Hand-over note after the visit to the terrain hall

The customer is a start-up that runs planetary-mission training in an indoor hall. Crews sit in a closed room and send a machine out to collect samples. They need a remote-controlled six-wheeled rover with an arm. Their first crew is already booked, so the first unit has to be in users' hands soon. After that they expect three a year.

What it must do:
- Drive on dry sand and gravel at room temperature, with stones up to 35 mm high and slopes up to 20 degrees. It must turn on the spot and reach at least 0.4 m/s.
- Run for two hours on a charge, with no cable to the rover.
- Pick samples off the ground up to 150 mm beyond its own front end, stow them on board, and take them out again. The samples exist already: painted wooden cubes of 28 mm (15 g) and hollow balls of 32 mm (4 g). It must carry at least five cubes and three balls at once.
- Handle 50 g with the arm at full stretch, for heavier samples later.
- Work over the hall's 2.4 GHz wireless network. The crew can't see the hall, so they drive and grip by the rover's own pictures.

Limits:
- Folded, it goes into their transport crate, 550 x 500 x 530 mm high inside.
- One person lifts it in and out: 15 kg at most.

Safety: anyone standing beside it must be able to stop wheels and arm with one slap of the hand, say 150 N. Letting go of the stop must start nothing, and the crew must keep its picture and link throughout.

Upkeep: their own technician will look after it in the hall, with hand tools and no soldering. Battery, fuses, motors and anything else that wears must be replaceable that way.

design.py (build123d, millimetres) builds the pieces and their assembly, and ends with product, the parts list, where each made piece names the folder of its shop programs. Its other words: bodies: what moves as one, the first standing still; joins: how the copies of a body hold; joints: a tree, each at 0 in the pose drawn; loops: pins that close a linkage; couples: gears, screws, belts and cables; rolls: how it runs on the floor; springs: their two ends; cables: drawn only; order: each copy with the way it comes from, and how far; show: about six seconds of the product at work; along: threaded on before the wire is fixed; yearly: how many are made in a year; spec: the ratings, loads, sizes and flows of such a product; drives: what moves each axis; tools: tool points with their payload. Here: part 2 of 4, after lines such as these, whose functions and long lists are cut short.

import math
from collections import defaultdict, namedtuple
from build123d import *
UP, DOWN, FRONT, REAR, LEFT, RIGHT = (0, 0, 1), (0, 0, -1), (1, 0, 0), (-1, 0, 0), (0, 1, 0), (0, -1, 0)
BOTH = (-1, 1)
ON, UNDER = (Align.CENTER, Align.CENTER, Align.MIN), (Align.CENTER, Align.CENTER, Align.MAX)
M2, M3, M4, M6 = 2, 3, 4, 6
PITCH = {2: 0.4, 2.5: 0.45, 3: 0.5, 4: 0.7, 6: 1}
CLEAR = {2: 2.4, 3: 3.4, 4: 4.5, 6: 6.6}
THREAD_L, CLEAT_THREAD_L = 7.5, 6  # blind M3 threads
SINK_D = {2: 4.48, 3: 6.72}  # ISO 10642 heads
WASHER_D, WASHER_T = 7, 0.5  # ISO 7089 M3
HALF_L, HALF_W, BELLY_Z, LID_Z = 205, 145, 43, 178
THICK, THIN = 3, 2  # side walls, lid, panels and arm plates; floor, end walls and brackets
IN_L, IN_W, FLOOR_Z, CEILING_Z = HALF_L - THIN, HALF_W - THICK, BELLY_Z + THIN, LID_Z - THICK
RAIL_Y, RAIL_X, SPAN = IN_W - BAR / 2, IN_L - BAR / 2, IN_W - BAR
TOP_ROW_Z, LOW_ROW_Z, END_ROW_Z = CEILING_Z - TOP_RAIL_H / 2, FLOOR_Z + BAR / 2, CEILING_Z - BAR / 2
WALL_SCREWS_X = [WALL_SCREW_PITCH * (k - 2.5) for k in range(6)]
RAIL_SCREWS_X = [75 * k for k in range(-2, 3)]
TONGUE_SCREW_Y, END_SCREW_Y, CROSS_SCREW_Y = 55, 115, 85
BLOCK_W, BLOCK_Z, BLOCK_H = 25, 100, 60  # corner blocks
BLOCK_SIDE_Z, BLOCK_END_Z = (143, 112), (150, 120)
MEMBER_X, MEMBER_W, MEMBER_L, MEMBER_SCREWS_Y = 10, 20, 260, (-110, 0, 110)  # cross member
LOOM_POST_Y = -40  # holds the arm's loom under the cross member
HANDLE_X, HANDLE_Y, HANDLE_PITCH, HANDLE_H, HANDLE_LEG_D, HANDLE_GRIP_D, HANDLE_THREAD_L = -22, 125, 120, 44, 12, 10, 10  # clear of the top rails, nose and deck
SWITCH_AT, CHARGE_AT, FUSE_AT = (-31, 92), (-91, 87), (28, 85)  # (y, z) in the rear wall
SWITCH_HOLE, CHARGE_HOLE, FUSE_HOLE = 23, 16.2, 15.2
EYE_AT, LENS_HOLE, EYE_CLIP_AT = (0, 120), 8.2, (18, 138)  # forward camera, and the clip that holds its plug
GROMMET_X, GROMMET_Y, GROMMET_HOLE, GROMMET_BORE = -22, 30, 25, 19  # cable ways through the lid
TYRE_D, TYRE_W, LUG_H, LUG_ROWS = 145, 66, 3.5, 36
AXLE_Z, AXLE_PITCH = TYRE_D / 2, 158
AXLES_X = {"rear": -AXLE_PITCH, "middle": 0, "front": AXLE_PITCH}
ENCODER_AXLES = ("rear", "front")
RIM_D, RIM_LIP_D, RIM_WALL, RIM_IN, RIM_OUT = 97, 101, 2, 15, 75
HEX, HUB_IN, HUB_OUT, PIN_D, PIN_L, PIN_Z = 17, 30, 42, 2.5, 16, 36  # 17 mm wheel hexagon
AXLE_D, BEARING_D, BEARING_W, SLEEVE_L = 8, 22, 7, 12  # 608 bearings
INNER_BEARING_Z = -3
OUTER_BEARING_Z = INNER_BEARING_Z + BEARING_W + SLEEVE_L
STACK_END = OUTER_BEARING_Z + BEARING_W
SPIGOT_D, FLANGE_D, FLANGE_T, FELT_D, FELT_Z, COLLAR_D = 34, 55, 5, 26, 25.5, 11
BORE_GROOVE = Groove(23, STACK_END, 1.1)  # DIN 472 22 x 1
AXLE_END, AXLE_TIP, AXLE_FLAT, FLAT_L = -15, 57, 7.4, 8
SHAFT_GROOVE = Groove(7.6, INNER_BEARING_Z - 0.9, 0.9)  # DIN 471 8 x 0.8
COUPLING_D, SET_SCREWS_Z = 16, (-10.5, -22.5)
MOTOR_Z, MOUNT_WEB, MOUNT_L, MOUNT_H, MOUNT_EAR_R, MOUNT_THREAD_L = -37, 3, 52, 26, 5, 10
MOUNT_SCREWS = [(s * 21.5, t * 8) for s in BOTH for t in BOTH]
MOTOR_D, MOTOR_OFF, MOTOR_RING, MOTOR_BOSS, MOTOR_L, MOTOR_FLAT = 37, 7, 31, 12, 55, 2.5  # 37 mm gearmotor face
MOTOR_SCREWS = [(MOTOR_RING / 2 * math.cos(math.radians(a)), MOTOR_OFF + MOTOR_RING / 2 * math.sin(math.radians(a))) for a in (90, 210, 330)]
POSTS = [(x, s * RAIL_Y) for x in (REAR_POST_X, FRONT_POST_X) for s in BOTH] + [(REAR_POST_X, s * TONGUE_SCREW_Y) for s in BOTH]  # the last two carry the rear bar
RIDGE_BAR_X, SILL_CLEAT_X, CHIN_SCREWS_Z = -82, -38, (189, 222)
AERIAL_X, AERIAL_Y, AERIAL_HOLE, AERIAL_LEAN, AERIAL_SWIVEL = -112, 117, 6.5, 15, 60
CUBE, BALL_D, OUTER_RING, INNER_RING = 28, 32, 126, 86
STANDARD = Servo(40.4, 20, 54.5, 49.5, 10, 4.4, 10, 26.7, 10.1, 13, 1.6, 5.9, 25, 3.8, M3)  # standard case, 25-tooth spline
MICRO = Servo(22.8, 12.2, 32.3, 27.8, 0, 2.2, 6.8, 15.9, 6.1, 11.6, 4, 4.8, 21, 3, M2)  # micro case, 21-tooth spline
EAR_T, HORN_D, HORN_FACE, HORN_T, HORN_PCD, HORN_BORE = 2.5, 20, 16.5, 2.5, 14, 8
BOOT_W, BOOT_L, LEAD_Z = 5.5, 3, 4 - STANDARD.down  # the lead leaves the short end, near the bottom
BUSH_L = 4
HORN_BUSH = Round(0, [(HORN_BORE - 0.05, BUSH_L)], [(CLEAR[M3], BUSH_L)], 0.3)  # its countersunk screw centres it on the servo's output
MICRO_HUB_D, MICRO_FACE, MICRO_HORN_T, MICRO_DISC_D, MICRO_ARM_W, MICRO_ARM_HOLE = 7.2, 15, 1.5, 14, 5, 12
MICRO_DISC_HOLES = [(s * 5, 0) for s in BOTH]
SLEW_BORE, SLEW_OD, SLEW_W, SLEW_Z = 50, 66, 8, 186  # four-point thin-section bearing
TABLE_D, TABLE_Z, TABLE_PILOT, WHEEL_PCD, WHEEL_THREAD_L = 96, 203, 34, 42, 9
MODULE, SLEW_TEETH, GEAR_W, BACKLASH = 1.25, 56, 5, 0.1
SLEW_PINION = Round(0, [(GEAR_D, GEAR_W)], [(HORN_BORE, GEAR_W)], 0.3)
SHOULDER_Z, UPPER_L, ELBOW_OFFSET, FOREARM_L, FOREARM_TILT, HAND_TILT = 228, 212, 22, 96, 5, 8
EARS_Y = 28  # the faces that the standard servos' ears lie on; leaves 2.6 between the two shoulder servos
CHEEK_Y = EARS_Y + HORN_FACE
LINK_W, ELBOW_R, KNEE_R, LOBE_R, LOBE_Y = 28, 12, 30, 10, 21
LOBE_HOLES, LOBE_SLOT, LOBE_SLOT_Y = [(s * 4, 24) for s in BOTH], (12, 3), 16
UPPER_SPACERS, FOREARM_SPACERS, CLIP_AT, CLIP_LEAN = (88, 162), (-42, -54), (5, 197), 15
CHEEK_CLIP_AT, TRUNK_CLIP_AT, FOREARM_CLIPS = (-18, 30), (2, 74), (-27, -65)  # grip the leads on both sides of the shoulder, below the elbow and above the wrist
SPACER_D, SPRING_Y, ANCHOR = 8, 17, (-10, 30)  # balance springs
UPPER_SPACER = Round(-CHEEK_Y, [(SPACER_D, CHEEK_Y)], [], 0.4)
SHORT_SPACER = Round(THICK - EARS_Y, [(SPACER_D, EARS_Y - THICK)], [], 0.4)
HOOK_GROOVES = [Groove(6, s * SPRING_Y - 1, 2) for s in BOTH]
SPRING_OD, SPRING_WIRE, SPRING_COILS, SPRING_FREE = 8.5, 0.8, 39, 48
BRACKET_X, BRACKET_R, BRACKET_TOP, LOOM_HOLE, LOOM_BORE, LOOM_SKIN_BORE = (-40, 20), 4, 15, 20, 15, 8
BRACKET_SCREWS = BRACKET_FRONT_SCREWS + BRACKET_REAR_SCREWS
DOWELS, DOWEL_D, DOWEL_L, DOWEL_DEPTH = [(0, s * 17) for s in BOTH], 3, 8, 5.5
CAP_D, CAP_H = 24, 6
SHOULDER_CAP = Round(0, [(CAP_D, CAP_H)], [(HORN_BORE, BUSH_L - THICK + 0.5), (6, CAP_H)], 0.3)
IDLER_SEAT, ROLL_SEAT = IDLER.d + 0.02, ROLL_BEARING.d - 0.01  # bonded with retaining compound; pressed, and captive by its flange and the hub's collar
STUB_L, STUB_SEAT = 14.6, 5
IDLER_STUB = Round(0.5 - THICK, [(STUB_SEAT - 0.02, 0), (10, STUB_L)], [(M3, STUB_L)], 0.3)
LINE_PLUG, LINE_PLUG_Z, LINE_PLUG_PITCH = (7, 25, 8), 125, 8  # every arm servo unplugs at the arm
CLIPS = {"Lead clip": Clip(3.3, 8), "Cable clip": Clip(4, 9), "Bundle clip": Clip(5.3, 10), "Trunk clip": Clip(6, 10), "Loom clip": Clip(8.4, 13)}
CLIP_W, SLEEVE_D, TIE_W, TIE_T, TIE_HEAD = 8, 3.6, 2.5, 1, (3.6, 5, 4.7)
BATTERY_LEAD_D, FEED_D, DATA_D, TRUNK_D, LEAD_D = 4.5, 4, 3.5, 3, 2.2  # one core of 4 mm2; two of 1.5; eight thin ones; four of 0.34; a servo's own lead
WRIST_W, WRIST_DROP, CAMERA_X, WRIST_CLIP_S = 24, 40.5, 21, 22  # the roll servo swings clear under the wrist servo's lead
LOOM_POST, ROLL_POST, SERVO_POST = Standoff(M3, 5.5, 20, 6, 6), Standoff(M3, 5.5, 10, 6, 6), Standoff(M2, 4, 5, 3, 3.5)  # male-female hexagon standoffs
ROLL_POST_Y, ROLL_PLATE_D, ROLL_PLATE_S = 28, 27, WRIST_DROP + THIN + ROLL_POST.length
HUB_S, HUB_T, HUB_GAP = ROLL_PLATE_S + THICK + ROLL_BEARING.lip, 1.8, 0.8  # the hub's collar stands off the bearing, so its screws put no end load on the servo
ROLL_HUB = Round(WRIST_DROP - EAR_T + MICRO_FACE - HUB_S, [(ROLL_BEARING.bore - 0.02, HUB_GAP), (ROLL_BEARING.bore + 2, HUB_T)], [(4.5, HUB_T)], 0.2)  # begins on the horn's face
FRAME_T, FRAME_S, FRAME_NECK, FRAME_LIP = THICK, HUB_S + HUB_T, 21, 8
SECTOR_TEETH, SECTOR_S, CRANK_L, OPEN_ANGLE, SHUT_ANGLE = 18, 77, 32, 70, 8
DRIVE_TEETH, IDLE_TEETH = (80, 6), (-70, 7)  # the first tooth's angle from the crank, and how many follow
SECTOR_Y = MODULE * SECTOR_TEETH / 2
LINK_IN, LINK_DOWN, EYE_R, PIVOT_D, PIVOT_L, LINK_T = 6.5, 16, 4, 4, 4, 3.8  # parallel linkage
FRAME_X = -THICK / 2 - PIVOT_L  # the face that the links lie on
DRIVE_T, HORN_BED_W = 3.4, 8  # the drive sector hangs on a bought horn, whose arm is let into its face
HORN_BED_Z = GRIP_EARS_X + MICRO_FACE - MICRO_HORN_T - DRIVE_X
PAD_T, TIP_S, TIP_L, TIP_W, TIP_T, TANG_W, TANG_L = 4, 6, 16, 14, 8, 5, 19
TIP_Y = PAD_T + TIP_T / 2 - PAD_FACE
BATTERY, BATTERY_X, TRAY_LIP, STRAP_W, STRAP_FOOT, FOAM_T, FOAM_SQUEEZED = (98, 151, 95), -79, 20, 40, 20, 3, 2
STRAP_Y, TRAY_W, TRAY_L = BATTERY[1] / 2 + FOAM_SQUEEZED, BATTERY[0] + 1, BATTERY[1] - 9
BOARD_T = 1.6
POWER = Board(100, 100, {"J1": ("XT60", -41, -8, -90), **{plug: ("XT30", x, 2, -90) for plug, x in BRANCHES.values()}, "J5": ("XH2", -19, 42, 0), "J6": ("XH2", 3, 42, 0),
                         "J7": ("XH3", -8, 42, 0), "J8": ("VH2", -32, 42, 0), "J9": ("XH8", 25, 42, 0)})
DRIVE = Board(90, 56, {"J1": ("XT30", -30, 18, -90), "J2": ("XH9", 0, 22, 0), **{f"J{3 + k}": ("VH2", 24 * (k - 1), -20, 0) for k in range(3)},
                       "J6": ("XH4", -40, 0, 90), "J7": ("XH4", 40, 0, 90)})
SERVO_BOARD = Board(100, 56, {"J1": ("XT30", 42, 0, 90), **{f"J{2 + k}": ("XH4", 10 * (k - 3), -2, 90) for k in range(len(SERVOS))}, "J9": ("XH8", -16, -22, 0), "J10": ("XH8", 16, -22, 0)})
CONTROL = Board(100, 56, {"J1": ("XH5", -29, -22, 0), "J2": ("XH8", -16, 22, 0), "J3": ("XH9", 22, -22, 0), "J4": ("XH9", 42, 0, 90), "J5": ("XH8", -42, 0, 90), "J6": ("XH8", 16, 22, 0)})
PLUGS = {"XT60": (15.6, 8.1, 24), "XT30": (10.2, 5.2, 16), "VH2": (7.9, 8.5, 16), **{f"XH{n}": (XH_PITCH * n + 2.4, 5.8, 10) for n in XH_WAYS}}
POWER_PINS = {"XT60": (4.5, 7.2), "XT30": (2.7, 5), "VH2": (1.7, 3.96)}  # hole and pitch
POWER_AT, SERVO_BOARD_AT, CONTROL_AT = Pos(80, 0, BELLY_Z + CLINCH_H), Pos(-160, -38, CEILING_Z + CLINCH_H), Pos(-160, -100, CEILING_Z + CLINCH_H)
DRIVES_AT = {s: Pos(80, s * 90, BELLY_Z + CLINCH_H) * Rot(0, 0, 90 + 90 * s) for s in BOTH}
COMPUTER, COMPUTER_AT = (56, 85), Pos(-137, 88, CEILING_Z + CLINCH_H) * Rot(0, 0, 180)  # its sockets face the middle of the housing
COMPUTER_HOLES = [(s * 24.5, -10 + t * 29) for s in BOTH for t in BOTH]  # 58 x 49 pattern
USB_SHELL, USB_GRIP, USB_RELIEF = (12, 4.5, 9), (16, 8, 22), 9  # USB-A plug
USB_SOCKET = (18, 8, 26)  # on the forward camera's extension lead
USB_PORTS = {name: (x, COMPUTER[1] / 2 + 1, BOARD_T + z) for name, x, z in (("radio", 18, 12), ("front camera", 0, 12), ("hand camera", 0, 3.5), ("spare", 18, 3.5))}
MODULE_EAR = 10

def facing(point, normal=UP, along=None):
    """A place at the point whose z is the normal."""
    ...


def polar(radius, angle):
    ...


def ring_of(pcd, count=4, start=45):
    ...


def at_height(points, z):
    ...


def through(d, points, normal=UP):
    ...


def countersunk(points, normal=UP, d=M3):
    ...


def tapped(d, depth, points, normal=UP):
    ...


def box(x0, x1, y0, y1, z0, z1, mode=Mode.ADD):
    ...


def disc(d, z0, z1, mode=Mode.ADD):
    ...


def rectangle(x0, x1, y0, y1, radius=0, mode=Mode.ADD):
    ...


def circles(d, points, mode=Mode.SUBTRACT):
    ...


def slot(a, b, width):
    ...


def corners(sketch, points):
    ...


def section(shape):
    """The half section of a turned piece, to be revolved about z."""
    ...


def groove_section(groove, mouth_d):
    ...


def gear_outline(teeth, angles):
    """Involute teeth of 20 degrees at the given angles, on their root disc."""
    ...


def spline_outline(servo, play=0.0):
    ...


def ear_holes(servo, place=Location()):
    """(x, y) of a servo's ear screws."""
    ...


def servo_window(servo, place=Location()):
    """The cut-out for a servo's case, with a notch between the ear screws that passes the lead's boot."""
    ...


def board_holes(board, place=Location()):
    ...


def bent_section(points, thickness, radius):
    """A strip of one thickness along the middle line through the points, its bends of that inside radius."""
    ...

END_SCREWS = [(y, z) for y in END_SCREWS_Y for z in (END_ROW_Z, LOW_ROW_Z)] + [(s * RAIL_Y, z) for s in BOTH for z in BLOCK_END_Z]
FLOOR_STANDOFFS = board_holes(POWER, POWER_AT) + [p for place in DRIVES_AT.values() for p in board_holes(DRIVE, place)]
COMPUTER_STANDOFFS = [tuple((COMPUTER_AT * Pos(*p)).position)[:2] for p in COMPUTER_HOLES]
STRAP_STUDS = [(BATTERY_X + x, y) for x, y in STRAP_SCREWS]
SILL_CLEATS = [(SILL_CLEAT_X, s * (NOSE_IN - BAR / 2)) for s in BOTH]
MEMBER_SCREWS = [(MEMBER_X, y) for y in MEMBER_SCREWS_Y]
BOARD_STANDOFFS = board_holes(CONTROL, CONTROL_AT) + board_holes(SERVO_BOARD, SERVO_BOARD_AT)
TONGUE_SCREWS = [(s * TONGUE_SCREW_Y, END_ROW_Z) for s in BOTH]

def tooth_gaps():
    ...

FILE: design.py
def make_slew_pinion():
    with BuildPart() as pinion:
        revolve(section(SLEW_PINION), Axis.Z)
        extrude(tooth_gaps(), GEAR_W, mode=Mode.SUBTRACT)
        through(CLEAR[M3], at_height(ring_of(HORN_PCD), GEAR_W))
    return pinion.part


# ---------------------------------------------------------------- arm

ELBOW = (ELBOW_OFFSET, UPPER_L)
SHOULDER_H = SHOULDER_Z - TABLE_Z
ELBOW_SERVO_AT, WRIST_SERVO_AT = Rot(0, 0, 90), Pos(0, -FOREARM_L) * Rot(0, 0, -90)
ROLL_SERVO_AT = Rot(0, 0, 90)


def shoulder_cheek():
    """One cheek of the shoulder bracket above its bend, about the shoulder axis."""
    with BuildSketch() as cheek:
        rectangle(*BRACKET_X, BRACKET_R + THICK - SHOULDER_H, BRACKET_TOP)
        lug = CHEEK_CLIP_AT[0] - 5, ANCHOR[0] + 6
        rectangle(*lug, 0, ANCHOR[1] + 6, 5)
        fillet(corners(cheek, [(x, BRACKET_TOP) for x in (*BRACKET_X, *lug)]), 5)
        servo_window(STANDARD)
        circles(CLEAR[M3], [ANCHOR])
    return cheek.sketch


CHEEK_THREADS = ear_holes(STANDARD) + [CHEEK_CLIP_AT]


def make_shoulder_bracket():
    half, rise = EARS_Y - THICK / 2, BRACKET_R + THICK
    with BuildPart() as bracket:
        channel = bent_section([(-half, rise + 1), (-half, THICK / 2), (half, THICK / 2), (half, rise + 1)], THICK, BRACKET_R)
        extrude(Plane.YZ.offset(BRACKET_X[0]) * channel, BRACKET_X[1] - BRACKET_X[0], FRONT)
        for s in BOTH:
            extrude(Plane.XZ.offset(s * half) * Pos(0, SHOULDER_H) * shoulder_cheek(), THICK / 2, both=True)
        through(M3, [(x, EARS_Y, SHOULDER_H + z) for x, z in CHEEK_THREADS], LEFT)
        through(CLEAR[M3], at_height(BRACKET_SCREWS, THICK))
        through(DOWEL_D + 0.05, at_height(DOWELS, THICK))
        through(LOOM_HOLE, [(0, 0, THICK)])
    return bracket.part


def make_upper_arm_plate():
    half, top = LINK_W / 2, UPPER_L + ELBOW_R
    with BuildPart() as plate:
        with BuildSketch() as outline:
            Polygon((-half, 0), (half, 0), (half, UPPER_L - ELBOW_R), (ELBOW_OFFSET, UPPER_L - ELBOW_R), (ELBOW_OFFSET, top), (-half, top), align=None)
            fillet(corners(outline, [(-half, top)]), KNEE_R)
            fillet(corners(outline, [(half, UPPER_L - ELBOW_R)]), 5)
            Circle(half)
            circles(2 * ELBOW_R, [ELBOW], Mode.ADD)
            circles(CLEAR[M3], [(0, y) for y in UPPER_SPACERS] + [CLIP_AT, TRUNK_CLIP_AT])
            with Locations((0, 0), ELBOW):
                Circle(IDLER_SEAT / 2, mode=Mode.SUBTRACT)  # takes a horn bush, or seats the idler bearing
                circles(CLEAR[M3], ring_of(HORN_PCD))
        extrude(amount=THICK)
    return plate.part


def make_forearm_servo_plate():
    with BuildPart() as plate:
        with BuildSketch():
            rectangle(-LINK_W / 2, LINK_W / 2, -FOREARM_L - 14, 14, 5)
            slot((0, LOBE_Y), (0, 0), 2 * LOBE_R)
            rectangle(-LOBE_R, LOBE_R, -FOREARM_L - 19.5, 0, 3)
            for place in (ELBOW_SERVO_AT, WRIST_SERVO_AT):
                servo_window(STANDARD, place)
            circles(CLEAR[M3], [(0, y) for y in FOREARM_SPACERS] + LOBE_HOLES)
        extrude(amount=THICK)
        through(M3, at_height(ear_holes(STANDARD, ELBOW_SERVO_AT) + ear_holes(STANDARD, WRIST_SERVO_AT), THICK))
    return plate.part


def make_forearm_idler_plate():
    with BuildPart() as plate:
        with BuildSketch() as outline:
            slot((0, LOBE_Y), (0, 0), 2 * LOBE_R)
            rectangle(-6, 6, -FOREARM_L, 0)
            circles(2 * LOBE_R, [(0, -FOREARM_L)], Mode.ADD)
            fillet(corners(outline, [(s * 6, y) for s in BOTH for y in (-8, 8 - FOREARM_L)]), 8)
            circles(CLEAR[M3], [(0, y) for y in FOREARM_SPACERS + FOREARM_CLIPS] + LOBE_HOLES)
            circles(STUB_SEAT, [(0, 0), (0, -FOREARM_L)])
            with Locations((0, LOBE_SLOT_Y)):
                SlotOverall(*LOBE_SLOT, mode=Mode.SUBTRACT)
        extrude(amount=THICK)
    return plate.part


def arm_spacer(shape):
    with BuildPart() as spacer:
        revolve(section(shape), Axis.Z)
        for groove in HOOK_GROOVES:
            revolve(groove_section(groove, SPACER_D + 1), Axis.Z, mode=Mode.SUBTRACT)
        for s in BOTH:
            tapped(M3, THREAD_L, [(0, 0, -s * shape.start)], (0, 0, s))
    return spacer.part


def make_upper_arm_spacer():
    return arm_spacer(UPPER_SPACER)


def make_short_spacer():
    return arm_spacer(SHORT_SPACER)


def make_horn_bush():
    with BuildPart() as bush:
        revolve(section(HORN_BUSH), Axis.Z)
        countersunk([(0, 0, BUSH_L)])
    return bush.part


def make_shoulder_cap():
    with BuildPart() as cap:
        revolve(section(SHOULDER_CAP), Axis.Z)
        countersunk(at_height(ring_of(HORN_PCD), CAP_H))
    return cap.part


def make_idler_stub():
    with BuildPart() as stub:
        revolve(section(IDLER_STUB), Axis.Z)
    return stub.part


SPRING_LINE = Vector(-ANCHOR[0], 0, UPPER_SPACERS[0] - ANCHOR[1])
SPRING_L = SPRING_LINE.length - SPACER_D


def make_balance_spring():
    with BuildPart() as spring:
        Cylinder(SPRING_OD / 2, SPRING_L, align=ON)
        Hole(SPRING_OD / 2 - SPRING_WIRE)
    return spring.part


# ---------------------------------------------------------------- hand

def wrist_cheek():
    with BuildSketch() as cheek:
        Circle(WRIST_W / 2)
        rectangle(-WRIST_W / 2, WRIST_W / 2, THIN - WRIST_DROP, 0)
        Circle(IDLER_SEAT / 2, mode=Mode.SUBTRACT)
        circles(CLEAR[M3], ring_of(HORN_PCD))
    return cheek.sketch


def wrist_base():
    """The flat between the bends, with the camera's tongue."""
    with BuildSketch() as base:
        Rectangle(WRIST_W, 2 * (CHEEK_Y - THIN))
        slot((0, 0), (CAMERA_X, 0), 16)
        fillet(corners(base, [(WRIST_W / 2, s * 8) for s in BOTH]), 3)
        servo_window(MICRO, ROLL_SERVO_AT)
        circles(LENS_HOLE, [(CAMERA_X, 0)])
        circles(CLEAR[M3], [(0, s * ROLL_POST_Y) for s in BOTH])
    return base.sketch


def make_wrist_bracket():
    half, low = CHEEK_Y + THIN / 2, -WRIST_DROP - THIN / 2
    with BuildPart() as bracket:
        extrude(Plane.YZ * bent_section([(-half, low + 5), (-half, low), (half, low), (half, low + 5)], THIN, THIN), WRIST_W / 2, both=True)
        box(-WRIST_W, WRIST_W, THIN - CHEEK_Y, CHEEK_Y - THIN, low - THIN, low + THIN, Mode.SUBTRACT)
        extrude(Plane.XY.offset(low) * wrist_base(), THIN / 2, both=True)
        for s in BOTH:
            extrude(Plane.XZ.offset(s * half) * wrist_cheek(), THIN / 2, both=True)
        through(M2, at_height(ear_holes(MICRO, ROLL_SERVO_AT), -WRIST_DROP))
        with Locations(facing((0, -half, -WRIST_CLIP_S), RIGHT)):
            Hole(CLEAR[M3] / 2, THIN)
    return bracket.part


def make_roll_plate():
    with BuildPart() as plate:
        with BuildSketch() as outline:
            Circle(ROLL_PLATE_D / 2)
            slot((0, -ROLL_POST_Y), (0, ROLL_POST_Y), 10)
            fillet(corners(outline, [(s * 5, t * ROLL_PLATE_D / 2) for s in BOTH for t in BOTH]), 6)
            Circle(ROLL_SEAT / 2, mode=Mode.SUBTRACT)
        extrude(amount=THICK)
        through(M3, [(0, s * ROLL_POST_Y, THICK) for s in BOTH])
    return plate.part


def make_roll_hub():
    with BuildPart() as hub:
        revolve(section(ROLL_HUB), Axis.Z)
        through(CLEAR[M2], at_height(MICRO_DISC_HOLES, HUB_T))
    return hub.part


HUB_SCREWS = [(y, x) for x, y in MICRO_DISC_HOLES]  # across the hand
GRIP_SERVO_AT = Pos(-SECTOR_Y, -SECTOR_S)
FRAME_PIVOTS = [(SECTOR_Y, -SECTOR_S)] + [(s * (SECTOR_Y - LINK_IN), -SECTOR_S - LINK_DOWN) for s in BOTH]


def frame_outline():
    """The gripper frame below its bend, in (y, z) of the hand."""
    ear, bend = ear_holes(MICRO, GRIP_SERVO_AT)[0], -FRAME_S - 2 * FRAME_T
    with BuildSketch() as outline:
        rectangle(-FRAME_NECK / 2, FRAME_NECK / 2, -SECTOR_S - LINK_DOWN - 5, bend)
        fillet(outline.vertices().group_by(Axis.Y)[0], 5)
        slot(ear, FRAME_PIVOTS[0], 10)
        with Locations(GRIP_SERVO_AT):
            slot((-5, 0), (0, 0), MICRO.collar + 6)
            Circle(MICRO.collar / 2 + 0.3, mode=Mode.SUBTRACT)
            rectangle(-MICRO.collar + 1, 0, -3.2, 3.2, 3, Mode.SUBTRACT)
    return outline.sketch


def make_gripper_frame():
    plate, flange = FRAME_X - FRAME_T / 2, -FRAME_S - FRAME_T / 2
    with BuildPart() as frame:
        extrude(Plane.XZ * bent_section([(FRAME_LIP, flange), (plate, flange), (plate, flange - 2 * FRAME_T)], FRAME_T, FRAME_T), FRAME_NECK / 2, both=True)
        extrude(Plane.YZ.offset(plate) * frame_outline(), FRAME_T / 2, both=True)
        through(CLEAR[M2], at_height(HUB_SCREWS, -FRAME_S))
        through(M3, [(FRAME_X, *p) for p in FRAME_PIVOTS], FRONT)
        through(M2, [(FRAME_X, *p) for p in ear_holes(MICRO, GRIP_SERVO_AT)], FRONT)
    return frame.part


def link_outline():
    with BuildSketch() as outline:
        rectangle(0, CRANK_L, -3, 3)
        circles(2 * EYE_R, [(0, 0), (CRANK_L, 0)], Mode.ADD)
    return outline.sketch


def sector_outline(first_tooth, count):
    """A crank along x with teeth on its boss."""
    with BuildSketch() as outline:
        add(gear_outline(SECTOR_TEETH, [first_tooth + math.copysign(360 * k / SECTOR_TEETH, first_tooth) for k in range(count)]))
        add(link_outline())
    return outline.sketch


def make_drive_sector():
    with BuildPart() as sector:
        extrude(sector_outline(*DRIVE_TEETH), DRIVE_T)
        with BuildSketch(Plane.XY.offset(HORN_BED_Z)):
            slot((0, 0), (MICRO_ARM_HOLE, 0), HORN_BED_W)
        extrude(amount=DRIVE_T, mode=Mode.SUBTRACT)
        through(MICRO_HUB_D + 0.05, [(0, 0, DRIVE_T)])
        through(PIVOT_D + 0.05, [(CRANK_L, 0, DRIVE_T)])
        countersunk([(MICRO_ARM_HOLE, 0, 0)], DOWN, M2)
    return sector.part


def make_idle_sector():
    with BuildPart() as sector:
        extrude(sector_outline(*IDLE_TEETH), LINK_T)
        through(PIVOT_D + 0.05, [(x, 0, LINK_T) for x in (0, CRANK_L)])
    return sector.part


def make_jaw_link():
    with BuildPart() as link:
        extrude(link_outline(), LINK_T)
        through(PIVOT_D + 0.05, [(x, 0, LINK_T) for x in (0, CRANK_L)])
    return link.part


def make_jaw():
    """About its lower pivot; x points outward, y up the tool."""
    with BuildPart() as jaw:
        with BuildSketch():
            slot((0, 0), (LINK_IN, LINK_DOWN), 9)
            rectangle(TIP_Y - TANG_W / 2, TIP_Y + TANG_W / 2, -TANG_L, 0, 0.5)
        extrude(amount=THICK)
        through(M3, at_height([(0, 0), (LINK_IN, LINK_DOWN)], THICK))
    return jaw.part


def make_fingertip():
    """z runs up to the mouth of its socket, at z = 0; the pad lies on -x."""
    with BuildPart() as tip:
        Box(TIP_T, TIP_W, TIP_L, align=UNDER)
        chamfer(tip.edges().group_by(Axis.Z)[0].sort_by(Axis.X)[-1], 2.5)
        fillet(tip.edges().filter_by(Axis.Z).group_by(Axis.X)[-1], 1.5)
        Box(TANG_W + 0.4, THICK + 0.4, TANG_L - TIP_S, align=UNDER, mode=Mode.SUBTRACT)
    return tip.part


def make_jaw_pad():
    with BuildPart() as pad:
        with BuildSketch():
            RectangleRounded(TIP_W, TIP_L, 1)
        extrude(amount=PAD_T)
    return pad.part


# ---------------------------------------------------------------- circuit boards

def bare_board(board):
    with BuildPart() as pcb:
        with BuildSketch():
            RectangleRounded(board.length, board.width, 3)
            circles(3.2, board_holes(board))
            for kind, x, y, angle in board.plugs.values():
                if kind in POWER_PINS:
                    with Locations(Pos(x, y) * Rot(0, 0, angle)):
                        circles(POWER_PINS[kind][0], [(s * POWER_PINS[kind][1] / 2, 0) for s in BOTH])
        extrude(amount=BOARD_T)
    return pcb.part


def make_power_board():
    return bare_board(POWER)


def make_drive_board():
    return bare_board(DRIVE)


def make_servo_board():
    return bare_board(SERVO_BOARD)


def make_controller_board():
    return bare_board(CONTROL)


# ---------------------------------------------------------------- bought parts, modelled simply

HEADS = {("ISO7380", 3): (5.7, 1.65), ("ISO7380", 4): (7.6, 2.2), ("ISO7045", 3): (5.6, 2.4), ("ISO7045", 2.5): (5, 2.1), ("ISO7045", 2): (4, 1.6), ("ISO4762", 3): (5.5, 3)}
KEYS = {2: 1.3, 3: 2, 4: 2.5}


def screw_sizes(name):
    standard, size = name.split()[:2]
    return standard, *(float(v) for v in size[1:].split("x"))


def make_screw(name):
    standard, d, length = screw_sizes(name)
    head_d, head_h = HEADS.get((standard, d), (d, 0))
    with BuildPart() as screw:
        Cylinder(d / 2, length, align=UNDER)
        chamfer(screw.edges().group_by(Axis.Z)[0], 0.12 * d)
        if standard == "ISO10642":
            Cone(d / 2, SINK_D[d] / 2, (SINK_D[d] - d) / 2, align=UNDER)
        elif head_h:
            Cylinder(head_d / 2, head_h, align=ON)
            fillet(screw.edges().group_by(Axis.Z)[-1], {"ISO7380": 0.8, "ISO7045": 0.55, "ISO4762": 0.1}[standard] * head_h)
        with BuildSketch(Plane.XY.offset(head_h)):
            if standard == "ISO7045":
                Rectangle(0.9 * d, 0.2 * d)
                Rectangle(0.2 * d, 0.9 * d)
            else:
                RegularPolygon((2 if standard == "ISO4026" else KEYS[d]) / 2, 6, major_radius=False)
        extrude(amount=-0.35 * d, mode=Mode.SUBTRACT)
    return screw.part


def make_nut(d, flats, height, collar=0.0):
    with BuildPart() as nut:
        with BuildSketch():
            RegularPolygon(flats / 2, 6, major_radius=False)
        extrude(amount=height)
        if collar:
            disc(0.94 * flats, height, height + collar)
        Hole(d / 2)
    return nut.part


def make_tube(d, bore, length):
    with BuildPart() as tube:
        Cylinder(d / 2, length, align=ON)
        if bore:
            Hole(bore / 2)
    return tube.part


def make_standoff(size):
    pitch = PITCH[size.d]
    with BuildPart() as standoff:
        Cylinder(0.59 * size.flats, size.length, align=ON)
        chamfer(standoff.edges().filter_by(GeomType.CIRCLE), 0.08 * size.flats)
        with BuildSketch():
            RegularPolygon(size.flats / 2, 6, major_radius=False, rotation=30)
        extrude(amount=size.length, mode=Mode.INTERSECT)
        disc(size.d, size.length - size.depth, size.length, Mode.SUBTRACT)
        disc(size.d - 1.3 * pitch, -1.5 * pitch, 0)  # undercut
        disc(size.d, -size.stud, -1.5 * pitch)
        chamfer(standoff.edges().group_by(Axis.Z)[0], 0.6 * pitch)
    return standoff.part


def make_axle_bearing(inner):
    with BuildPart() as ring:
        disc(12.5 if inner else BEARING_D, 0, BEARING_W)
        Hole(AXLE_D / 2 if inner else 6.3)
        if not inner:
            for z in (0, BEARING_W - 0.3):  # the seals lie below the ring's faces
                disc(19, z, z + 0.3, Mode.SUBTRACT)
    return ring.part


def make_flanged_outer(bearing):
    with BuildPart() as ring:
        disc(bearing.d, 0, bearing.width)
        disc(bearing.flange, 0, bearing.lip)
        Hole(bearing.bore / 2 + 1.6)
    return ring.part


def make_flanged_inner(bearing):
    with BuildPart() as ring:
        disc(bearing.bore + 2, 0, bearing.width)
        disc(bearing.bore + 3.1, 0.4, bearing.width - 0.4)
        Hole(bearing.bore / 2)
    return ring.part


def make_slew_ring(inner):
    race = (SLEW_BORE + SLEW_OD) / 4
    with BuildPart() as ring:
        with BuildSketch(Plane.XZ) as half:
            rectangle(*((SLEW_BORE / 2, race - 1.2) if inner else (race + 1.2, SLEW_OD / 2)), 0, SLEW_W)
            chamfer(half.vertices(), 0.3)
            circles(4 if inner else 4.08, [(race, SLEW_W / 2)], Mode.ADD if inner else Mode.SUBTRACT)
        revolve(axis=Axis.Z)
    return ring.part


def make_shaft_circlip():
    with BuildPart() as clip:
        with BuildSketch():
            circles(10, [(0, 0.3)], Mode.ADD)
            rectangle(-3.3, 3.3, -6.4, -2, 1)
            Circle(SHAFT_GROOVE.d / 2, mode=Mode.SUBTRACT)
            rectangle(-0.9, 0.9, -8, 0, mode=Mode.SUBTRACT)
            circles(1.2, [(s * 2.1, -5.2) for s in BOTH])
        extrude(amount=0.8)
    return clip.part


def make_bore_circlip():
    with BuildPart() as clip:
        with BuildSketch():
            Circle(BORE_GROOVE.d / 2)
            circles(19, [(0, -0.5)])
            circles(4, [(s * 4.6, -8.1) for s in BOTH], Mode.ADD)
            rectangle(-2.55, 2.55, -13, 0, mode=Mode.SUBTRACT)
            circles(2, [(s * 4.6, -8.1) for s in BOTH])
        extrude(amount=1)
    return clip.part


def make_shoulder_screw(size):
    top = size.length + size.head_h
    with BuildPart() as screw:
        disc(M3, -size.thread, 0)
        disc(size.d, 0, size.length)
        disc(size.head_d, size.length, top)
        with BuildSketch(Plane.XY.offset(top)):
            RegularPolygon(1, 6, major_radius=False)
        extrude(amount=-1.4, mode=Mode.SUBTRACT)
    return screw.part


def tread_block(length):
    with BuildPart() as block:
        Wedge(length + 0.8, LUG_H + 1.5, 7.4, 0.4, 0.5, length + 0.4, 6.9, rotation=(90, 0, 0), align=(Align.CENTER, Align.MAX, Align.CENTER))
    return block.part

def make_tyre():
    crown, half, bead = TYRE_D / 2 - LUG_H, TYRE_W / 2, RIM_D / 2 + 0.05
    seat = (RIM_OUT - RIM_IN) / 2 - RIM_WALL
    lugs = [(4.6, 9, 0.15, 3, 0), (14, 10, 1.4, 11, 5.5), (23.3, 9, 4.2, 24, 10.5), (29.6, 7, 9.3, 58, 14)]  # from the middle, length, drop, lean, degrees behind
    with BuildPart() as tyre:
        with BuildSketch(Plane.XZ):
            with BuildLine():
                CenterArc((0, 0), crown, -22, 44)
                for s in BOTH:
                    Line(polar(crown, s * 22), (crown - 13.5, s * (half - 1.5)))
                    ThreePointArc((crown - 13.5, s * (half - 1.5)), (bead + 4.5, s * (half - 2)), (bead + 2.5, s * seat))
                Polyline((bead + 2.5, seat), (bead, seat), (bead, -seat), (bead + 2.5, -seat))
            make_face()
            add(insert_section(0.05), mode=Mode.SUBTRACT)
        revolve(axis=Axis.Z)
        blocks = []
        for y, length, drop, lean, behind in lugs:
            lug = tread_block(length)
            for s in BOTH:
                place = Rot(0, 0, behind + s * 90 / LUG_ROWS) * Pos(TYRE_D / 2 - drop - 0.1, 0, s * y) * Rot(0, 90 - s * lean, 0) * Rot(0, 0, -s * (30 if lean < 45 else 12))
                blocks += [Rot(0, 0, 360 * k / LUG_ROWS) * place * lug for k in range(LUG_ROWS)]
        add(blocks, clean=False)
    return tyre.part


def insert_section(play):
    crown, half = TYRE_D / 2 - LUG_H - 3 + play, TYRE_W / 2 - 8 + play
    with BuildSketch() as half_section:
        Polygon((RIM_D / 2 + 0.05 - play, -half), (crown - 7, -half), (crown, -half / 3), (crown, half / 3), (crown - 7, half), (RIM_D / 2 + 0.05 - play, half), align=None)
    return half_section.sketch


def make_tyre_insert():
    with BuildPart() as insert:
        revolve(Plane.XZ * insert_section(0), Axis.Z)
    return insert.part


def make_gear_motor(encoder):
    with BuildPart() as motor:
        with Locations((0, MOTOR_OFF)):
            disc(MOTOR_D, -24, 0)
            disc(MOTOR_D - 2.5, -MOTOR_L, -24)
            fillet(motor.edges().group_by(Axis.Z)[0], 2)
            disc(10, -MOTOR_L - 2.5, -MOTOR_L)
            box(6, 14, -3, 3, -MOTOR_L - 8, -MOTOR_L)  # power plug
            if encoder:
                disc(MOTOR_D - 4.5, -MOTOR_L - 4.1, -MOTOR_L - 2.5)
                disc(9, -MOTOR_L - 11, -MOTOR_L)
                box(-14, -6, -3, 3, -MOTOR_L - 10, -MOTOR_L - 4)  # encoder plug
            with PolarLocations(MOTOR_RING / 2, 6, 30):
                disc(M3, -3.5, 0, Mode.SUBTRACT)
        disc(MOTOR_BOSS, 0, 6)
        disc(6.06, -6, 6, Mode.SUBTRACT)
    return motor.part


def make_motor_shaft():
    with BuildPart() as shaft:
        disc(5.98, -5.9, 21)
        chamfer(shaft.edges().group_by(Axis.Z)[-1], 0.5)
        box(-3, 3, MOTOR_FLAT, 3, 9, 21, Mode.SUBTRACT)
    return shaft.part


def make_servo_case(servo):
    far, side, top = servo.near - servo.length, servo.width / 2, servo.up + servo.collar_h
    with BuildPart() as case:
        with BuildSketch(Plane.XY.offset(-servo.down)):
            rectangle(far, servo.near, -side, side, 1)
        extrude(amount=servo.up + servo.down)
        for z in (0.55 * servo.up, -0.66 * servo.down):  # seams of the three-part case
            with BuildSketch(Plane.XY.offset(z)):
                rectangle(far - 1, servo.near + 1, -side - 1, side + 1)
                rectangle(far + 0.25, servo.near - 0.25, 0.25 - side, side - 0.25, 1, Mode.SUBTRACT)
            extrude(amount=0.25, mode=Mode.SUBTRACT)
        with BuildSketch():
            with Locations(((far + servo.near) / 2, 0)):
                RectangleRounded(servo.ears, servo.width, 1.5)
            circles(servo.hole, ear_holes(servo))
        extrude(amount=EAR_T)
        disc(servo.collar, servo.up, top)
        with Locations((-0.57 * servo.collar, 0)):
            disc(0.46 * servo.width, servo.up, top)
        disc(servo.spline + 0.08, top - 4, top, Mode.SUBTRACT)
        if servo.across:
            with BuildSketch(Plane.XY.offset(LEAD_Z)):  # the lead's boot
                with Locations((servo.near, 0)):
                    SlotOverall(2 * BOOT_L, BOOT_W)
            extrude(amount=1.75, both=True)
    return case.part


def make_servo_output(servo):
    top = servo.up + servo.collar_h
    with BuildPart() as output:
        disc(servo.spline, top - 3.9, top)
        extrude(Plane.XY.offset(top) * spline_outline(servo), servo.spline_h)
        disc(servo.screw, top + servo.spline_h - 6, top + servo.spline_h, Mode.SUBTRACT)
    return output.part


def make_horn():
    seat = STANDARD.up + STANDARD.collar_h + STANDARD.spline_h
    with BuildPart() as horn:
        disc(9, seat - 3.3, HORN_FACE)
        disc(HORN_D, HORN_FACE - HORN_T, HORN_FACE)
        extrude(Plane.XY.offset(seat) * spline_outline(STANDARD, 0.02), -4, mode=Mode.SUBTRACT)
        Hole(1.6)
        through(M3, at_height(ring_of(HORN_PCD), HORN_FACE))
    return horn.part


def make_micro_horn(with_disc):
    """A disc with two threads, or one arm with one."""
    seat = MICRO.up + MICRO.collar_h + MICRO.spline_h
    with BuildPart() as horn:
        disc(MICRO_HUB_D, seat - 2.5, MICRO_FACE)
        with BuildSketch(Plane.XY.offset(MICRO_FACE)):
            if with_disc:
                Circle(MICRO_DISC_D / 2)
            else:
                slot((0, 0), (MICRO_ARM_HOLE, 0), MICRO_ARM_W)
        extrude(amount=-MICRO_HORN_T)
        extrude(Plane.XY.offset(seat) * spline_outline(MICRO, 0.02), -3, mode=Mode.SUBTRACT)
        Hole(1.1)
        through(M2, at_height(MICRO_DISC_HOLES if with_disc else [(MICRO_ARM_HOLE, 0)], MICRO_FACE))
    return horn.part


def make_grommet(hole, bore, skin_bore=None):
    with BuildPart() as grommet:
        disc(2 * hole - bore, 0, 2)
        disc(2 * hole - bore, -THICK - 2, -THICK)
        fillet(grommet.edges(), 0.8)
        disc(hole, -THICK, 0)
        Hole(bore / 2)
        if skin_bore:  # a pierced skin that closes round the leads
            disc(bore, -THICK - 2, -THICK - 1)
            Hole(skin_bore / 2)
    return grommet.part


def clip_eye(name, along=0):
    """A point on the axis of a P-clip's loop."""
    return -CLIPS[name].reach, along, CLIPS[name].bore / 2 + 1


def make_clip(name):
    (x, _, z), bore = clip_eye(name), CLIPS[name].bore
    with BuildPart() as clip:
        with BuildSketch(Plane.XZ):
            rectangle(x, CLIP_W / 2, 0, THIN)
            circles(bore + 2, [(x, z)], Mode.ADD)
            circles(bore, [(x, z)])
        extrude(amount=CLIP_W / 2, both=True)
        Hole(CLEAR[M3] / 2)
    return clip.part


TIED_X = SPACER_D / 2 + LEAD_D  # from the spacer's axis to the middle of the leads that are tied to it


def make_cable_tie():
    """About the spacer, with the leads on +x and its head opposite."""
    with BuildPart() as tie:
        with BuildSketch():
            for more, mode in ((TIE_T, Mode.ADD), (0, Mode.SUBTRACT)):
                big, small = SPACER_D / 2 + more, LEAD_D + more
                angle = math.degrees(math.acos((big - small) / TIED_X))
                flank = [polar(big, angle), (TIED_X + polar(small, angle)[0], polar(small, angle)[1])]
                Circle(big, mode=mode)
                circles(2 * small, [(TIED_X, 0)], mode)
                Polygon(*[(x, -y) for x, y in flank], *flank[::-1], align=None, mode=mode)
        extrude(amount=TIE_W / 2, both=True)
        with Locations((-(SPACER_D + TIE_HEAD[0]) / 2, 0)):
            Box(*TIE_HEAD)
    return tie.part


def make_camera():
    """The lens barrel, M8 x 0.5, passes through a panel along +z."""
    with BuildPart() as camera:
        Box(14, 14, 12, align=UNDER)
        fillet(camera.edges().filter_by(Axis.Z), 1.5)
        disc(8, 0, 7)
        disc(5, 6, 7, Mode.SUBTRACT)
    return camera.part


def make_main_switch():
    r = SWITCH_HOLE / 2 - 0.15
    with BuildPart() as switch:
        disc(SWITCH_HOLE + 3, 0, 2.2)
        fillet(switch.edges().group_by(Axis.Z)[-1], 1.1)
        disc(2 * r, -17, 0)
        with BuildSketch(Plane.XZ):  # sprung wings
            for s in BOTH:
                Polygon((s * (r - 1), -THIN), (s * (r + 0.65), -THIN), (s * (r - 0.2), -16), (s * (r - 1), -16), align=None)
        extrude(amount=2.5, both=True)
        with Locations(Pos(0, 0, 1) * Rot(10, 0, 0)):
            Cylinder(9.5, 3, align=ON)  # rocker
        for s in BOTH:
            box(-3.15, 3.15, s * 3.5 - 0.4, s * 3.5 + 0.4, -25, -17)
    return switch.part


def make_charge_socket():
    """z = 0 is the back of the panel."""
    with BuildPart() as socket:
        disc(16, -7.5, 11.5)
        disc(19, -2.5, 0)
        disc(13.2, 1, 11.5, Mode.SUBTRACT)
        box(-1.1, 1.1, 6, 7.2, 1, 11.5, Mode.SUBTRACT)  # key
        with GridLocations(7.6, 0, 2, 1):
            disc(2, -12, 9.5)
    return socket.part


def make_fuse_holder():
    with BuildPart() as holder:
        disc(18, 0, 3)
        disc(14, 3, 9)
        disc(15, -12, 0)
        disc(12.5, -38, -12)
        box(-3.15, 3.15, -0.4, 0.4, -46, -38)
        box(-3.15, 3.15, -6.8, -6, -34, -24)
        box(-0.6, 0.6, -7, 7, 7.5, 9, Mode.SUBTRACT)
    return holder.part


def make_stop_button():
    with BuildPart() as button:
        disc(19, 5, 13)
        fillet(button.edges().group_by(Axis.Z)[-1], 4)
        disc(12, 2, 5)
        disc(19, 0, 2)
        disc(16, -14, 0)
        box(-5.5, 5.5, -5.5, 5.5, -28, -14)
        with GridLocations(0, 6, 1, 2):
            box(-1.4, 1.4, -0.25, 0.25, -35, -28)
    return button.part


def make_aerial_socket():
    with BuildPart() as socket:
        disc(15, 0, 3)
        fillet(socket.edges().group_by(Axis.Z)[-1], 1.5)
        disc(6.35, -10, 9)
    return socket.part


def make_aerial():
    with BuildPart() as aerial:
        disc(10, 3, 13)
        with Locations(Pos(0, 0, 13) * Rot(-AERIAL_LEAN, 0, 0)):
            Sphere(4.8)  # knuckle
            disc(13, 2, 23)
        fillet(aerial.edges().sort_by(Axis.Z)[-1], 3)
        disc(6.35, 3, 9, Mode.SUBTRACT)
    return aerial.part


BATTERY_POLES = {"plus": (-33, -62), "minus": (33, -62)}


def make_battery():
    with BuildPart() as battery:
        Box(*BATTERY, align=ON)
        fillet(battery.edges(), 3)
        with Locations(*[(x, y, BATTERY[2]) for x, y in BATTERY_POLES.values()]):
            Box(10, 10, 2, align=ON)
            box(-3.2, 3.2, 0, 10, 2, 5)  # blade with its sleeve
    return battery.part


def make_lid_handle():
    """A round grip between two legs, which are threaded from below."""
    with BuildPart() as handle:
        with GridLocations(HANDLE_PITCH, 0, 2, 1):
            disc(HANDLE_LEG_D, 0, HANDLE_H)
        fillet(handle.edges().group_by(Axis.Z)[-1], 2)
        with Locations((0, 0, HANDLE_H - 8)):
            Cylinder(HANDLE_GRIP_D / 2, HANDLE_PITCH, rotation=(0, 90, 0))
        with GridLocations(HANDLE_PITCH, 0, 2, 1):
            disc(M4, 0, HANDLE_THREAD_L, Mode.SUBTRACT)
    return handle.part


def make_module(module, fins=0):
    length, width, height = module.size
    with BuildPart() as case:
        Box(length, width, height, align=ON)
        fillet(case.edges().filter_by(Axis.Z), 2)
        if fins:
            with Locations((0, 0, height)), GridLocations(0, width / (fins + 1), 1, fins):
                Box(length, 2.5, 5, align=UNDER, mode=Mode.SUBTRACT)
        with BuildSketch():
            RectangleRounded(length + 2 * MODULE_EAR, 12, 3)
            circles(CLEAR[M3], [(s * (length + MODULE_EAR) / 2, 0) for s in BOTH])
        extrude(amount=THIN)
    return case.part


def make_computer():
    with BuildPart() as computer:
        with BuildSketch():
            RectangleRounded(*COMPUTER, 3)
            circles(2.75, COMPUTER_HOLES)
        extrude(amount=BOARD_T)
        with Locations((0, 0, BOARD_T)):
            with Locations(*[(x, COMPUTER[1] / 2 - 8, 0) for x in (-18, 0, 18)]):
                Box(14, 18, 15, align=ON)  # network and USB sockets
            with Locations((0, -12, 0)):
                Box(16, 16, 8, align=ON)  # processor and its heat sink
            with Locations((-24.5, -10, 0)):
                Box(5, 48, 8.5, align=ON)  # shrouded header
        with Locations(*[facing(port, LEFT) for port in USB_PORTS.values()]):
            Box(*USB_SHELL, align=UNDER, mode=Mode.SUBTRACT)
    return computer.part


def make_usb_plug():
    """z = 0 is the socket's mouth."""
    with BuildPart() as plug:
        with Locations((0, 0, 1)):
            Box(*USB_GRIP, align=ON)
        fillet(plug.edges().filter_by(Axis.Z), 2)
        disc(6, USB_GRIP[2], USB_GRIP[2] + USB_RELIEF)
        with Locations((0, 0, 1)):
            Box(*USB_SHELL[:2], USB_SHELL[2] + 1, align=UNDER)
    return plug.part


def make_usb_socket():
    """z = 0 is its mouth."""
    with BuildPart() as socket:
        Box(*USB_SOCKET, align=UNDER)
        fillet(socket.edges().filter_by(Axis.Z), 2)
        disc(6, -USB_SOCKET[2] - USB_RELIEF, -USB_SOCKET[2])
        Box(*USB_SHELL, align=UNDER, mode=Mode.SUBTRACT)
    return socket.part


def make_line_plug():
    """A keyed socket and plug pushed together, lying along y on its back."""
    width, length, height = LINE_PLUG
    with BuildPart() as plug:
        Box(width, length, height - 1, align=ON)
        chamfer(plug.edges().filter_by(Axis.Y), 0.5)
        box(-width / 4, width / 4, -4, 6, height - 1, height)  # latch
        box(-width / 2, width / 2, -4.4, -4, height - 2, height, Mode.SUBTRACT)  # the seam between the halves
    return plug.part


def make_plug(kind):
    """A keyed board socket with its cable plug pushed home."""
    length, width, height = PLUGS[kind]
    with BuildPart() as plug:
        Box(length, width, 0.6 * height, align=ON)
        Box(length - 1.2, width - 1.2, height, align=ON)
        chamfer(plug.edges().filter_by(Axis.Z).group_by(Axis.X)[-1], 0.5)
        if kind in POWER_PINS:
            with GridLocations(POWER_PINS[kind][1], 0, 2, 1):
                disc(POWER_PINS[kind][0] - 0.2, -BOARD_T - 1.5, 0)
    return plug.part


def make_cube():
    with BuildPart() as cube:
        Box(CUBE, CUBE, CUBE, align=ON)
        fillet(cube.edges(), 0.8)
    return cube.part


def make_ball():
    with BuildPart() as ball:
        Sphere(BALL_D / 2)
    return ball.part


# ---------------------------------------------------------------- laying out

PLACES, BODIES, JOINS = defaultdict(list), defaultdict(list), []
STANDARDS = {"Button": "ISO7380", "Black": "ISO7380", "Countersunk": "ISO10642", "Pan": "ISO7045", "Cap": "ISO4762", "Set": "ISO4026"}
HERE, FLIP, ABOUT_TURN = Location(), Rot(180, 0, 0), Rot(0, 0, 180)


def numbers(vector):
    return [round(v, 4) + 0.0 for v in vector]


class Bench:
    """A sub-assembly in a frame of its own: notes each copy's place and body, and the steps that put it together."""

    def __init__(self, frame=HERE, body="chassis"):
        self.frame, self.body, self.steps = frame, body, []

    def point(self, point):
        return numbers((self.frame * Pos(*point)).position)

    def way(self, way):
        return numbers((self.frame * Pos(*way)).position - self.frame.position)

    def copy(self, name, place=HERE, body=None):
        PLACES[name].append(self.frame * place)
        BODIES[body or self.body].append(f"{name}-{len(PLACES[name])}")
        return BODIES[body or self.body][-1]

    def step(self, copies, way=None, travel=30):
        self.steps.append({"put": list(copies), **({"from": self.way(way), "travel": travel} if way else {})})

    def put(self, name, place=HERE, way=None, travel=30, body=None):
        return self.put_all(name, [place], way, travel, body)[0]

    def put_all(self, name, places, way, travel=30, body=None):
        copies = [self.copy(name, place, body) for place in places]
        self.step(copies, way, travel)
        return copies

    def screws(self, kind, size, points, normal, body=None):
        return self.put_all(f"{kind} screw {size}", [facing(p, normal) for p in points], normal, int(size.split("x")[1]) + 1, body)

    def aside(self, frame=HERE, body=None):
        return Bench(self.frame * frame, body or self.body)

    def take(self, group, name, *moves):
        """Brings in what was built aside; the moves lead from its place outward."""
        self.steps += [{"group": name, "steps": group.steps}, {"put": [f"@{name}"], "path": [self.way(move) for move in moves]}]

    def also(self, other):
        """Takes over the steps that were noted in another frame."""
        self.steps += other.steps
        other.steps = []


def join(copies, other, how):
    JOINS.extend([copy, other, how] for copy in ([copies] if isinstance(copies, str) else copies))


def on_side(points, y):
    return [(x, y, z) for x, z in points]


def on_end(points, x):
    return [(x, y, z) for y, z in points]


def side_face(y, x=0, z=0):
    """A flat piece that stands lengthwise between y and y less its thickness."""
    return facing((x, y, z), RIGHT)


def outer_face(s, y, thickness=THICK):
    """The same, for the one on side s whose outer face is y from the middle."""
    return side_face(y if s > 0 else thickness - y)


def fit_board(bench, name, board, place):
    """Solders the sockets on, screws the board to its standoffs, and gives the top of each plug."""
    pcb, tops = bench.aside(place), {}
    bare = pcb.put(name)
    for reference, (kind, x, y, angle) in board.plugs.items():
        join(pcb.put(f"Plug {kind}", Pos(x, y, BOARD_T) * Rot(0, 0, angle), UP, 10), bare, "solder")
        tops[reference] = pcb.point((x, y, BOARD_T + PLUGS[kind][2]))
    bench.take(pcb, bare.lower(), (0, 0, 130))
    bench.screws("Pan", "M3x8", at_height(board_holes(board, place), place.position.Z + BOARD_T), UP)
    return tops


def fit_module(bench, name, module, size):
    case = bench.aside(module.at)
    case.put(name, HERE, UP, 40)
    case.screws("Button", size, [(s * (module.size[0] + MODULE_EAR) / 2, 0, THIN) for s in BOTH], UP)
    bench.also(case)


def screw_ears(bench, servo, holes, hanging=False):
    ears, (way, z) = bench.aside(servo), (DOWN, 0) if hanging else (UP, EAR_T)
    ears.put_all("Washer M3", [facing(p, way) for p in at_height(holes, z)], way, 5)
    ears.screws("Button", "M3x6", at_height(holes, z + way[2] * WASHER_T), way)
    bench.also(ears)


def fit_servo(bench, place, moves, horn_turn=0, hanging=False, ears=ear_holes(STANDARD)):
    """A standard servo by its ears, and its horn; gives the bench of its output."""
    servo = bench.aside(place)
    output = servo.aside(Rot(0, 0, horn_turn), moves)
    output.pair = [servo.copy("Servo case"), output.copy("Servo output")]
    servo.step(output.pair, DOWN if hanging else UP, 30)
    bench.also(servo)
    screw_ears(bench, place, ears, hanging)
    output.put("Servo horn", HERE, UP, 10)
    bench.also(output)
    return output


def fit_bush(bench, horn):
    """The horn's centre screw, with the bush that pilots what the horn carries."""
    horn.put("Horn bush", Pos(0, 0, HORN_FACE), UP, 8)
    horn.screws("Countersunk", "M3x10", [(0, 0, HORN_FACE + BUSH_L)], UP)
    bench.also(horn)


def fit_clip(bench, name, place, wall=None, screw="Button", way=UP):
    """A P-clip that is screwed through a wall from the other side, or else into a thread under it. Gives its bench."""
    clip = bench.aside(place)
    clip.name, clip.piece = name, clip.put(name, HERE, way, 12)
    if wall:
        clip.screws(screw, "M3x10", [(0, 0, -wall)], DOWN)
        clip.put("Lock nut M3", Pos(0, 0, THIN), UP, 8)
    else:
        clip.screws(screw, "M3x5", [(0, 0, THIN)], UP)
    bench.also(clip)
    return clip


def fit_bearing(bench, name, place, way, seat, moves, how="press", travel=36):
    """Fixes a bearing's outer ring in its seat, and gives the inner ring."""
    rings = [bench.copy(f"{name} outer ring", place), bench.copy(f"{name} inner ring", place, moves)]
    bench.step(rings, way, travel)
    join(rings[0], seat, how)
    return rings[1]


# ---------------------------------------------------------------- chassis and wheel drives

rover = Bench()
floor = rover.put("Floor", Pos(0, 0, BELLY_Z))
join(rover.put_all("Clinch standoff M3", [Pos(*p, BELLY_Z) for p in FLOOR_STANDOFFS], DOWN, 10), floor, "press")
join(rover.put_all("Clinch stud", [Pos(*p, BELLY_Z) for p in STRAP_STUDS], DOWN, 14), floor, "press")
for s in BOTH:
    rover.put("Bottom rail", Pos(0, s * RAIL_Y, LOW_ROW_Z), UP)
    rover.screws("Button", "M3x8", [(x, s * RAIL_Y, BELLY_Z) for x in RAIL_SCREWS_X], DOWN)
for s in BOTH:
    rover.put("Cross rail", Pos(s * RAIL_X, 0, LOW_ROW_Z), UP)
    rover.screws("Button", "M3x8", [(s * RAIL_X, t * CROSS_SCREW_Y, BELLY_Z) for t in BOTH], DOWN)
for s, turn in zip(BOTH, (HERE, ABOUT_TURN)):
    wall = rover.aside()
    wall.put("Side wall", turn * side_face(-IN_W))
    for end in BOTH:
        wall.put("Corner block", Pos(end * IN_L, s * RAIL_Y, BLOCK_Z) * Rot(0, 0, 90 - 90 * end), (0, -s, 0))
        wall.screws("Countersunk", "M3x8", [(end * WALL_SCREWS_X[-1], s * HALF_W, z) for z in BLOCK_SIDE_Z], (0, s, 0))
    rover.take(wall, f"side wall {s + 2}", (0, 30 * s, 0))
    rover.screws("Countersunk", "M3x8", [(x, s * HALF_W, LOW_ROW_Z) for x in WALL_SCREWS_X], (0, s, 0))

SIDES = {"right": -1, "left": 1}
WHEELS, MOTORS = {}, {}
for side, s in SIDES.items():
    for station, x in AXLES_X.items():
        wheel = f"{side} {station} wheel"
        drive = WHEELS[wheel] = rover.aside(facing((x, s * HALF_W, AXLE_Z), (0, s, 0), (-s, 0, 0)))
        unit = drive.aside()
        housing = unit.put("Bearing housing")
        inner_rings = [fit_bearing(unit, "Axle bearing", Pos(0, 0, INNER_BEARING_Z), UP, housing, wheel)]
        unit.put("Bearing sleeve", Pos(0, 0, INNER_BEARING_Z + BEARING_W), UP)
        # The outer bearing goes onto the axle first, pushed by its inner ring up to the collar. A stepped tube then presses collar and outer ring together
        # into the housing, while an anvil backs the other bearing's inner ring through the housing's open end: no force passes through the balls
        spindle = unit.aside()
        axle = spindle.put("Axle", body=wheel)
        inner_rings.append(fit_bearing(spindle, "Axle bearing", Pos(0, 0, OUTER_BEARING_Z), DOWN, housing, wheel, travel=40))
        unit.take(spindle, f"{side} {station} spindle", (0, 0, 46))
        join(inner_rings, axle, "press")
        unit.put("Bore circlip", Pos(0, 0, STACK_END), UP, 36)
        join(unit.put("Felt ring", Pos(0, 0, FELT_Z), UP, 34), housing, "glue")
        unit.put("Shaft circlip", Pos(0, 0, INNER_BEARING_Z - 0.8), DOWN, 14, wheel)
        unit.put("Coupling", HERE, DOWN, 12, wheel)
        unit.screws("Set", "M4x5", [(0, AXLE_FLAT - AXLE_D / 2 + 5, SET_SCREWS_Z[0])], LEFT, wheel)
        unit.put("Hexagon hub", HERE, UP, 30, wheel)
        join(unit.put("Hub pin", facing((0, -PIN_L / 2, PIN_Z), LEFT), LEFT, 18, wheel), axle, "press")
        drive.take(unit, f"{side} {station} axle", (0, 0, 32))
        unit = drive.aside(Pos(0, 0, MOTOR_Z))
        unit.put("Motor mount")
        motor = "Encoder gearmotor" if station in ENCODER_AXLES else "Gearmotor"
        MOTORS[wheel] = [unit.copy(motor), unit.copy(f"{motor} shaft", HERE, wheel)]
        unit.step(MOTORS[wheel], DOWN, 24)
        unit.screws("Button", "M3x6", at_height(MOTOR_SCREWS, MOUNT_WEB), UP)
        drive.take(unit, f"{side} {station} motor", (0, 0, -28), (0, 130, 0))
        drive.screws("Button", "M4x16", at_height(MOUNT_SCREWS, FLANGE_T), UP)
        drive.screws("Set", "M4x5", [(0, MOTOR_FLAT + 5, SET_SCREWS_Z[1])], LEFT, wheel)
        rover.also(drive)

TRAY_TOP = FLOOR_Z + THIN
rover.put("Battery tray", Pos(BATTERY_X, 0, FLOOR_Z), UP, 135)
rover.put("Battery", Pos(BATTERY_X, 0, TRAY_TOP), UP, 135)
strap = rover.aside(Pos(BATTERY_X, 0, TRAY_TOP))
strap_copy = strap.put("Battery strap")
join(strap.put_all("Battery pad", [Pos(0, s * STRAP_Y / 2, BATTERY[2] + FOAM_SQUEEZED - FOAM_T) for s in BOTH], DOWN, 100), strap_copy, "glue")
join(strap.put_all("Battery pad", [facing((0, s * STRAP_Y, BATTERY[2] / 2), (0, -s, 0)) for s in BOTH], FRONT, 40), strap_copy, "glue")
rover.take(strap, "strap", (0, 0, 135))
rover.put_all("Lock nut M3", [Pos(*p, TRAY_TOP + THIN) for p in STRAP_STUDS], UP, 8)
POWER_PLUGS = fit_board(rover, "Power board", POWER, POWER_AT)
DRIVE_PLUGS = {s: fit_board(rover, "Drive board", DRIVE, DRIVES_AT[s]) for s in BOTH}

HULL_END_SCREWS = [(y, z) for y, z in END_SCREWS if z < END_ROW_Z]
wall = rover.aside()
rear_wall = wall.put("Rear wall", facing((-HALF_L, 0, 0), FRONT))
join(wall.put_all("Tongue spacer", [facing(p, REAR) for p in on_end(TONGUE_SCREWS, -HALF_L)], REAR, 10), rear_wall, "press")
join(wall.put("Main switch", facing((-HALF_L, *SWITCH_AT), REAR), REAR), rear_wall, "snap")
wall.put("Charge socket", facing((-IN_L, *CHARGE_AT), REAR), FRONT)
wall.put("Socket nut", facing((-HALF_L, *CHARGE_AT), REAR), REAR)
wall.put("Fuse holder", facing((-HALF_L, *FUSE_AT), REAR), REAR, 50)
wall.put("Fuse holder nut", facing((-IN_L, *FUSE_AT), FRONT), FRONT, 50)
rover.take(wall, "rear wall", (-50, 0, 0))
rover.screws("Button", "M3x8", on_end(HULL_END_SCREWS, -HALF_L), REAR)
wall = rover.aside()
wall.put("Front wall", facing((IN_L, 0, 0), FRONT))
wall.put("Camera", facing((IN_L, *EYE_AT), FRONT), REAR)
wall.put("Lens nut", facing((HALF_L, *EYE_AT), FRONT), FRONT)
EYE_CLIP = facing((IN_L, *EYE_CLIP_AT), REAR, DOWN)
EYE_PLUG = EYE_CLIP * facing(clip_eye("Trunk clip", CLIP_W / 2 - 0.5 - USB_GRIP[2] - USB_RELIEF), LEFT)  # the clip closes round its tail
eye_plug = wall.put("USB plug", EYE_PLUG, REAR, 10)
join(fit_clip(wall, "Trunk clip", EYE_CLIP, THIN, way=LEFT).piece, eye_plug, "clamp")
rover.take(wall, "front wall", (30, 0, 0))
rover.screws("Button", "M3x8", on_end(HULL_END_SCREWS, HALF_L), FRONT)

# ---------------------------------------------------------------- the top, built and wired aside with both its faces open: lid, deck and slew

top = rover.aside()
lid = top.put("Lid", Pos(0, 0, CEILING_Z))
join(top.put_all("Clinch standoff M3", [Pos(*p, CEILING_Z) for p in BOARD_STANDOFFS], DOWN, 10), lid, "press")
join(top.put_all("Clinch standoff M2.5", [Pos(*p, CEILING_Z) for p in COMPUTER_STANDOFFS], DOWN, 10), lid, "press")
join(top.put_all("Lid grommet", [Pos(GROMMET_X, s * GROMMET_Y, LID_Z) for s in BOTH], UP, 8), lid, "snap")
for name, points in (("Post", POSTS), ("Cleat", SILL_CLEATS)):
    for x, y in points:
        top.put(name, Pos(x, y, LID_Z) * Rot(0, 0, 90 if x == SILL_CLEAT_X else 0), UP)
        top.screws("Countersunk", "M3x8", [(x, y, CEILING_Z)], DOWN)
for s in BOTH:
    top.put("Top rail", Pos(0, s * RAIL_Y, TOP_ROW_Z), DOWN)
    top.screws("Countersunk", "M3x8", [(x, s * RAIL_Y, LID_Z) for x in RAIL_SCREWS_X], UP)
for s in BOTH:
    top.put("Cross rail", Pos(s * RAIL_X, 0, END_ROW_Z), DOWN)
    top.screws("Countersunk", "M3x8", [(s * RAIL_X, t * CROSS_SCREW_Y, LID_Z) for t in BOTH], UP)
top.put("Cross member", Pos(MEMBER_X - MEMBER_W / 2, 0, CEILING_Z) * Rot(-90, 0, 0), DOWN)
top.screws("Countersunk", "M3x8", at_height(MEMBER_SCREWS, LID_Z), UP)
anchor = top.aside(facing((MEMBER_X, LOOM_POST_Y, CEILING_Z - THICK - LOOM_POST.length), DOWN, RIGHT))
anchor.put("Loom standoff", Pos(0, 0, -LOOM_POST.length), UP, 8)
top.also(anchor)
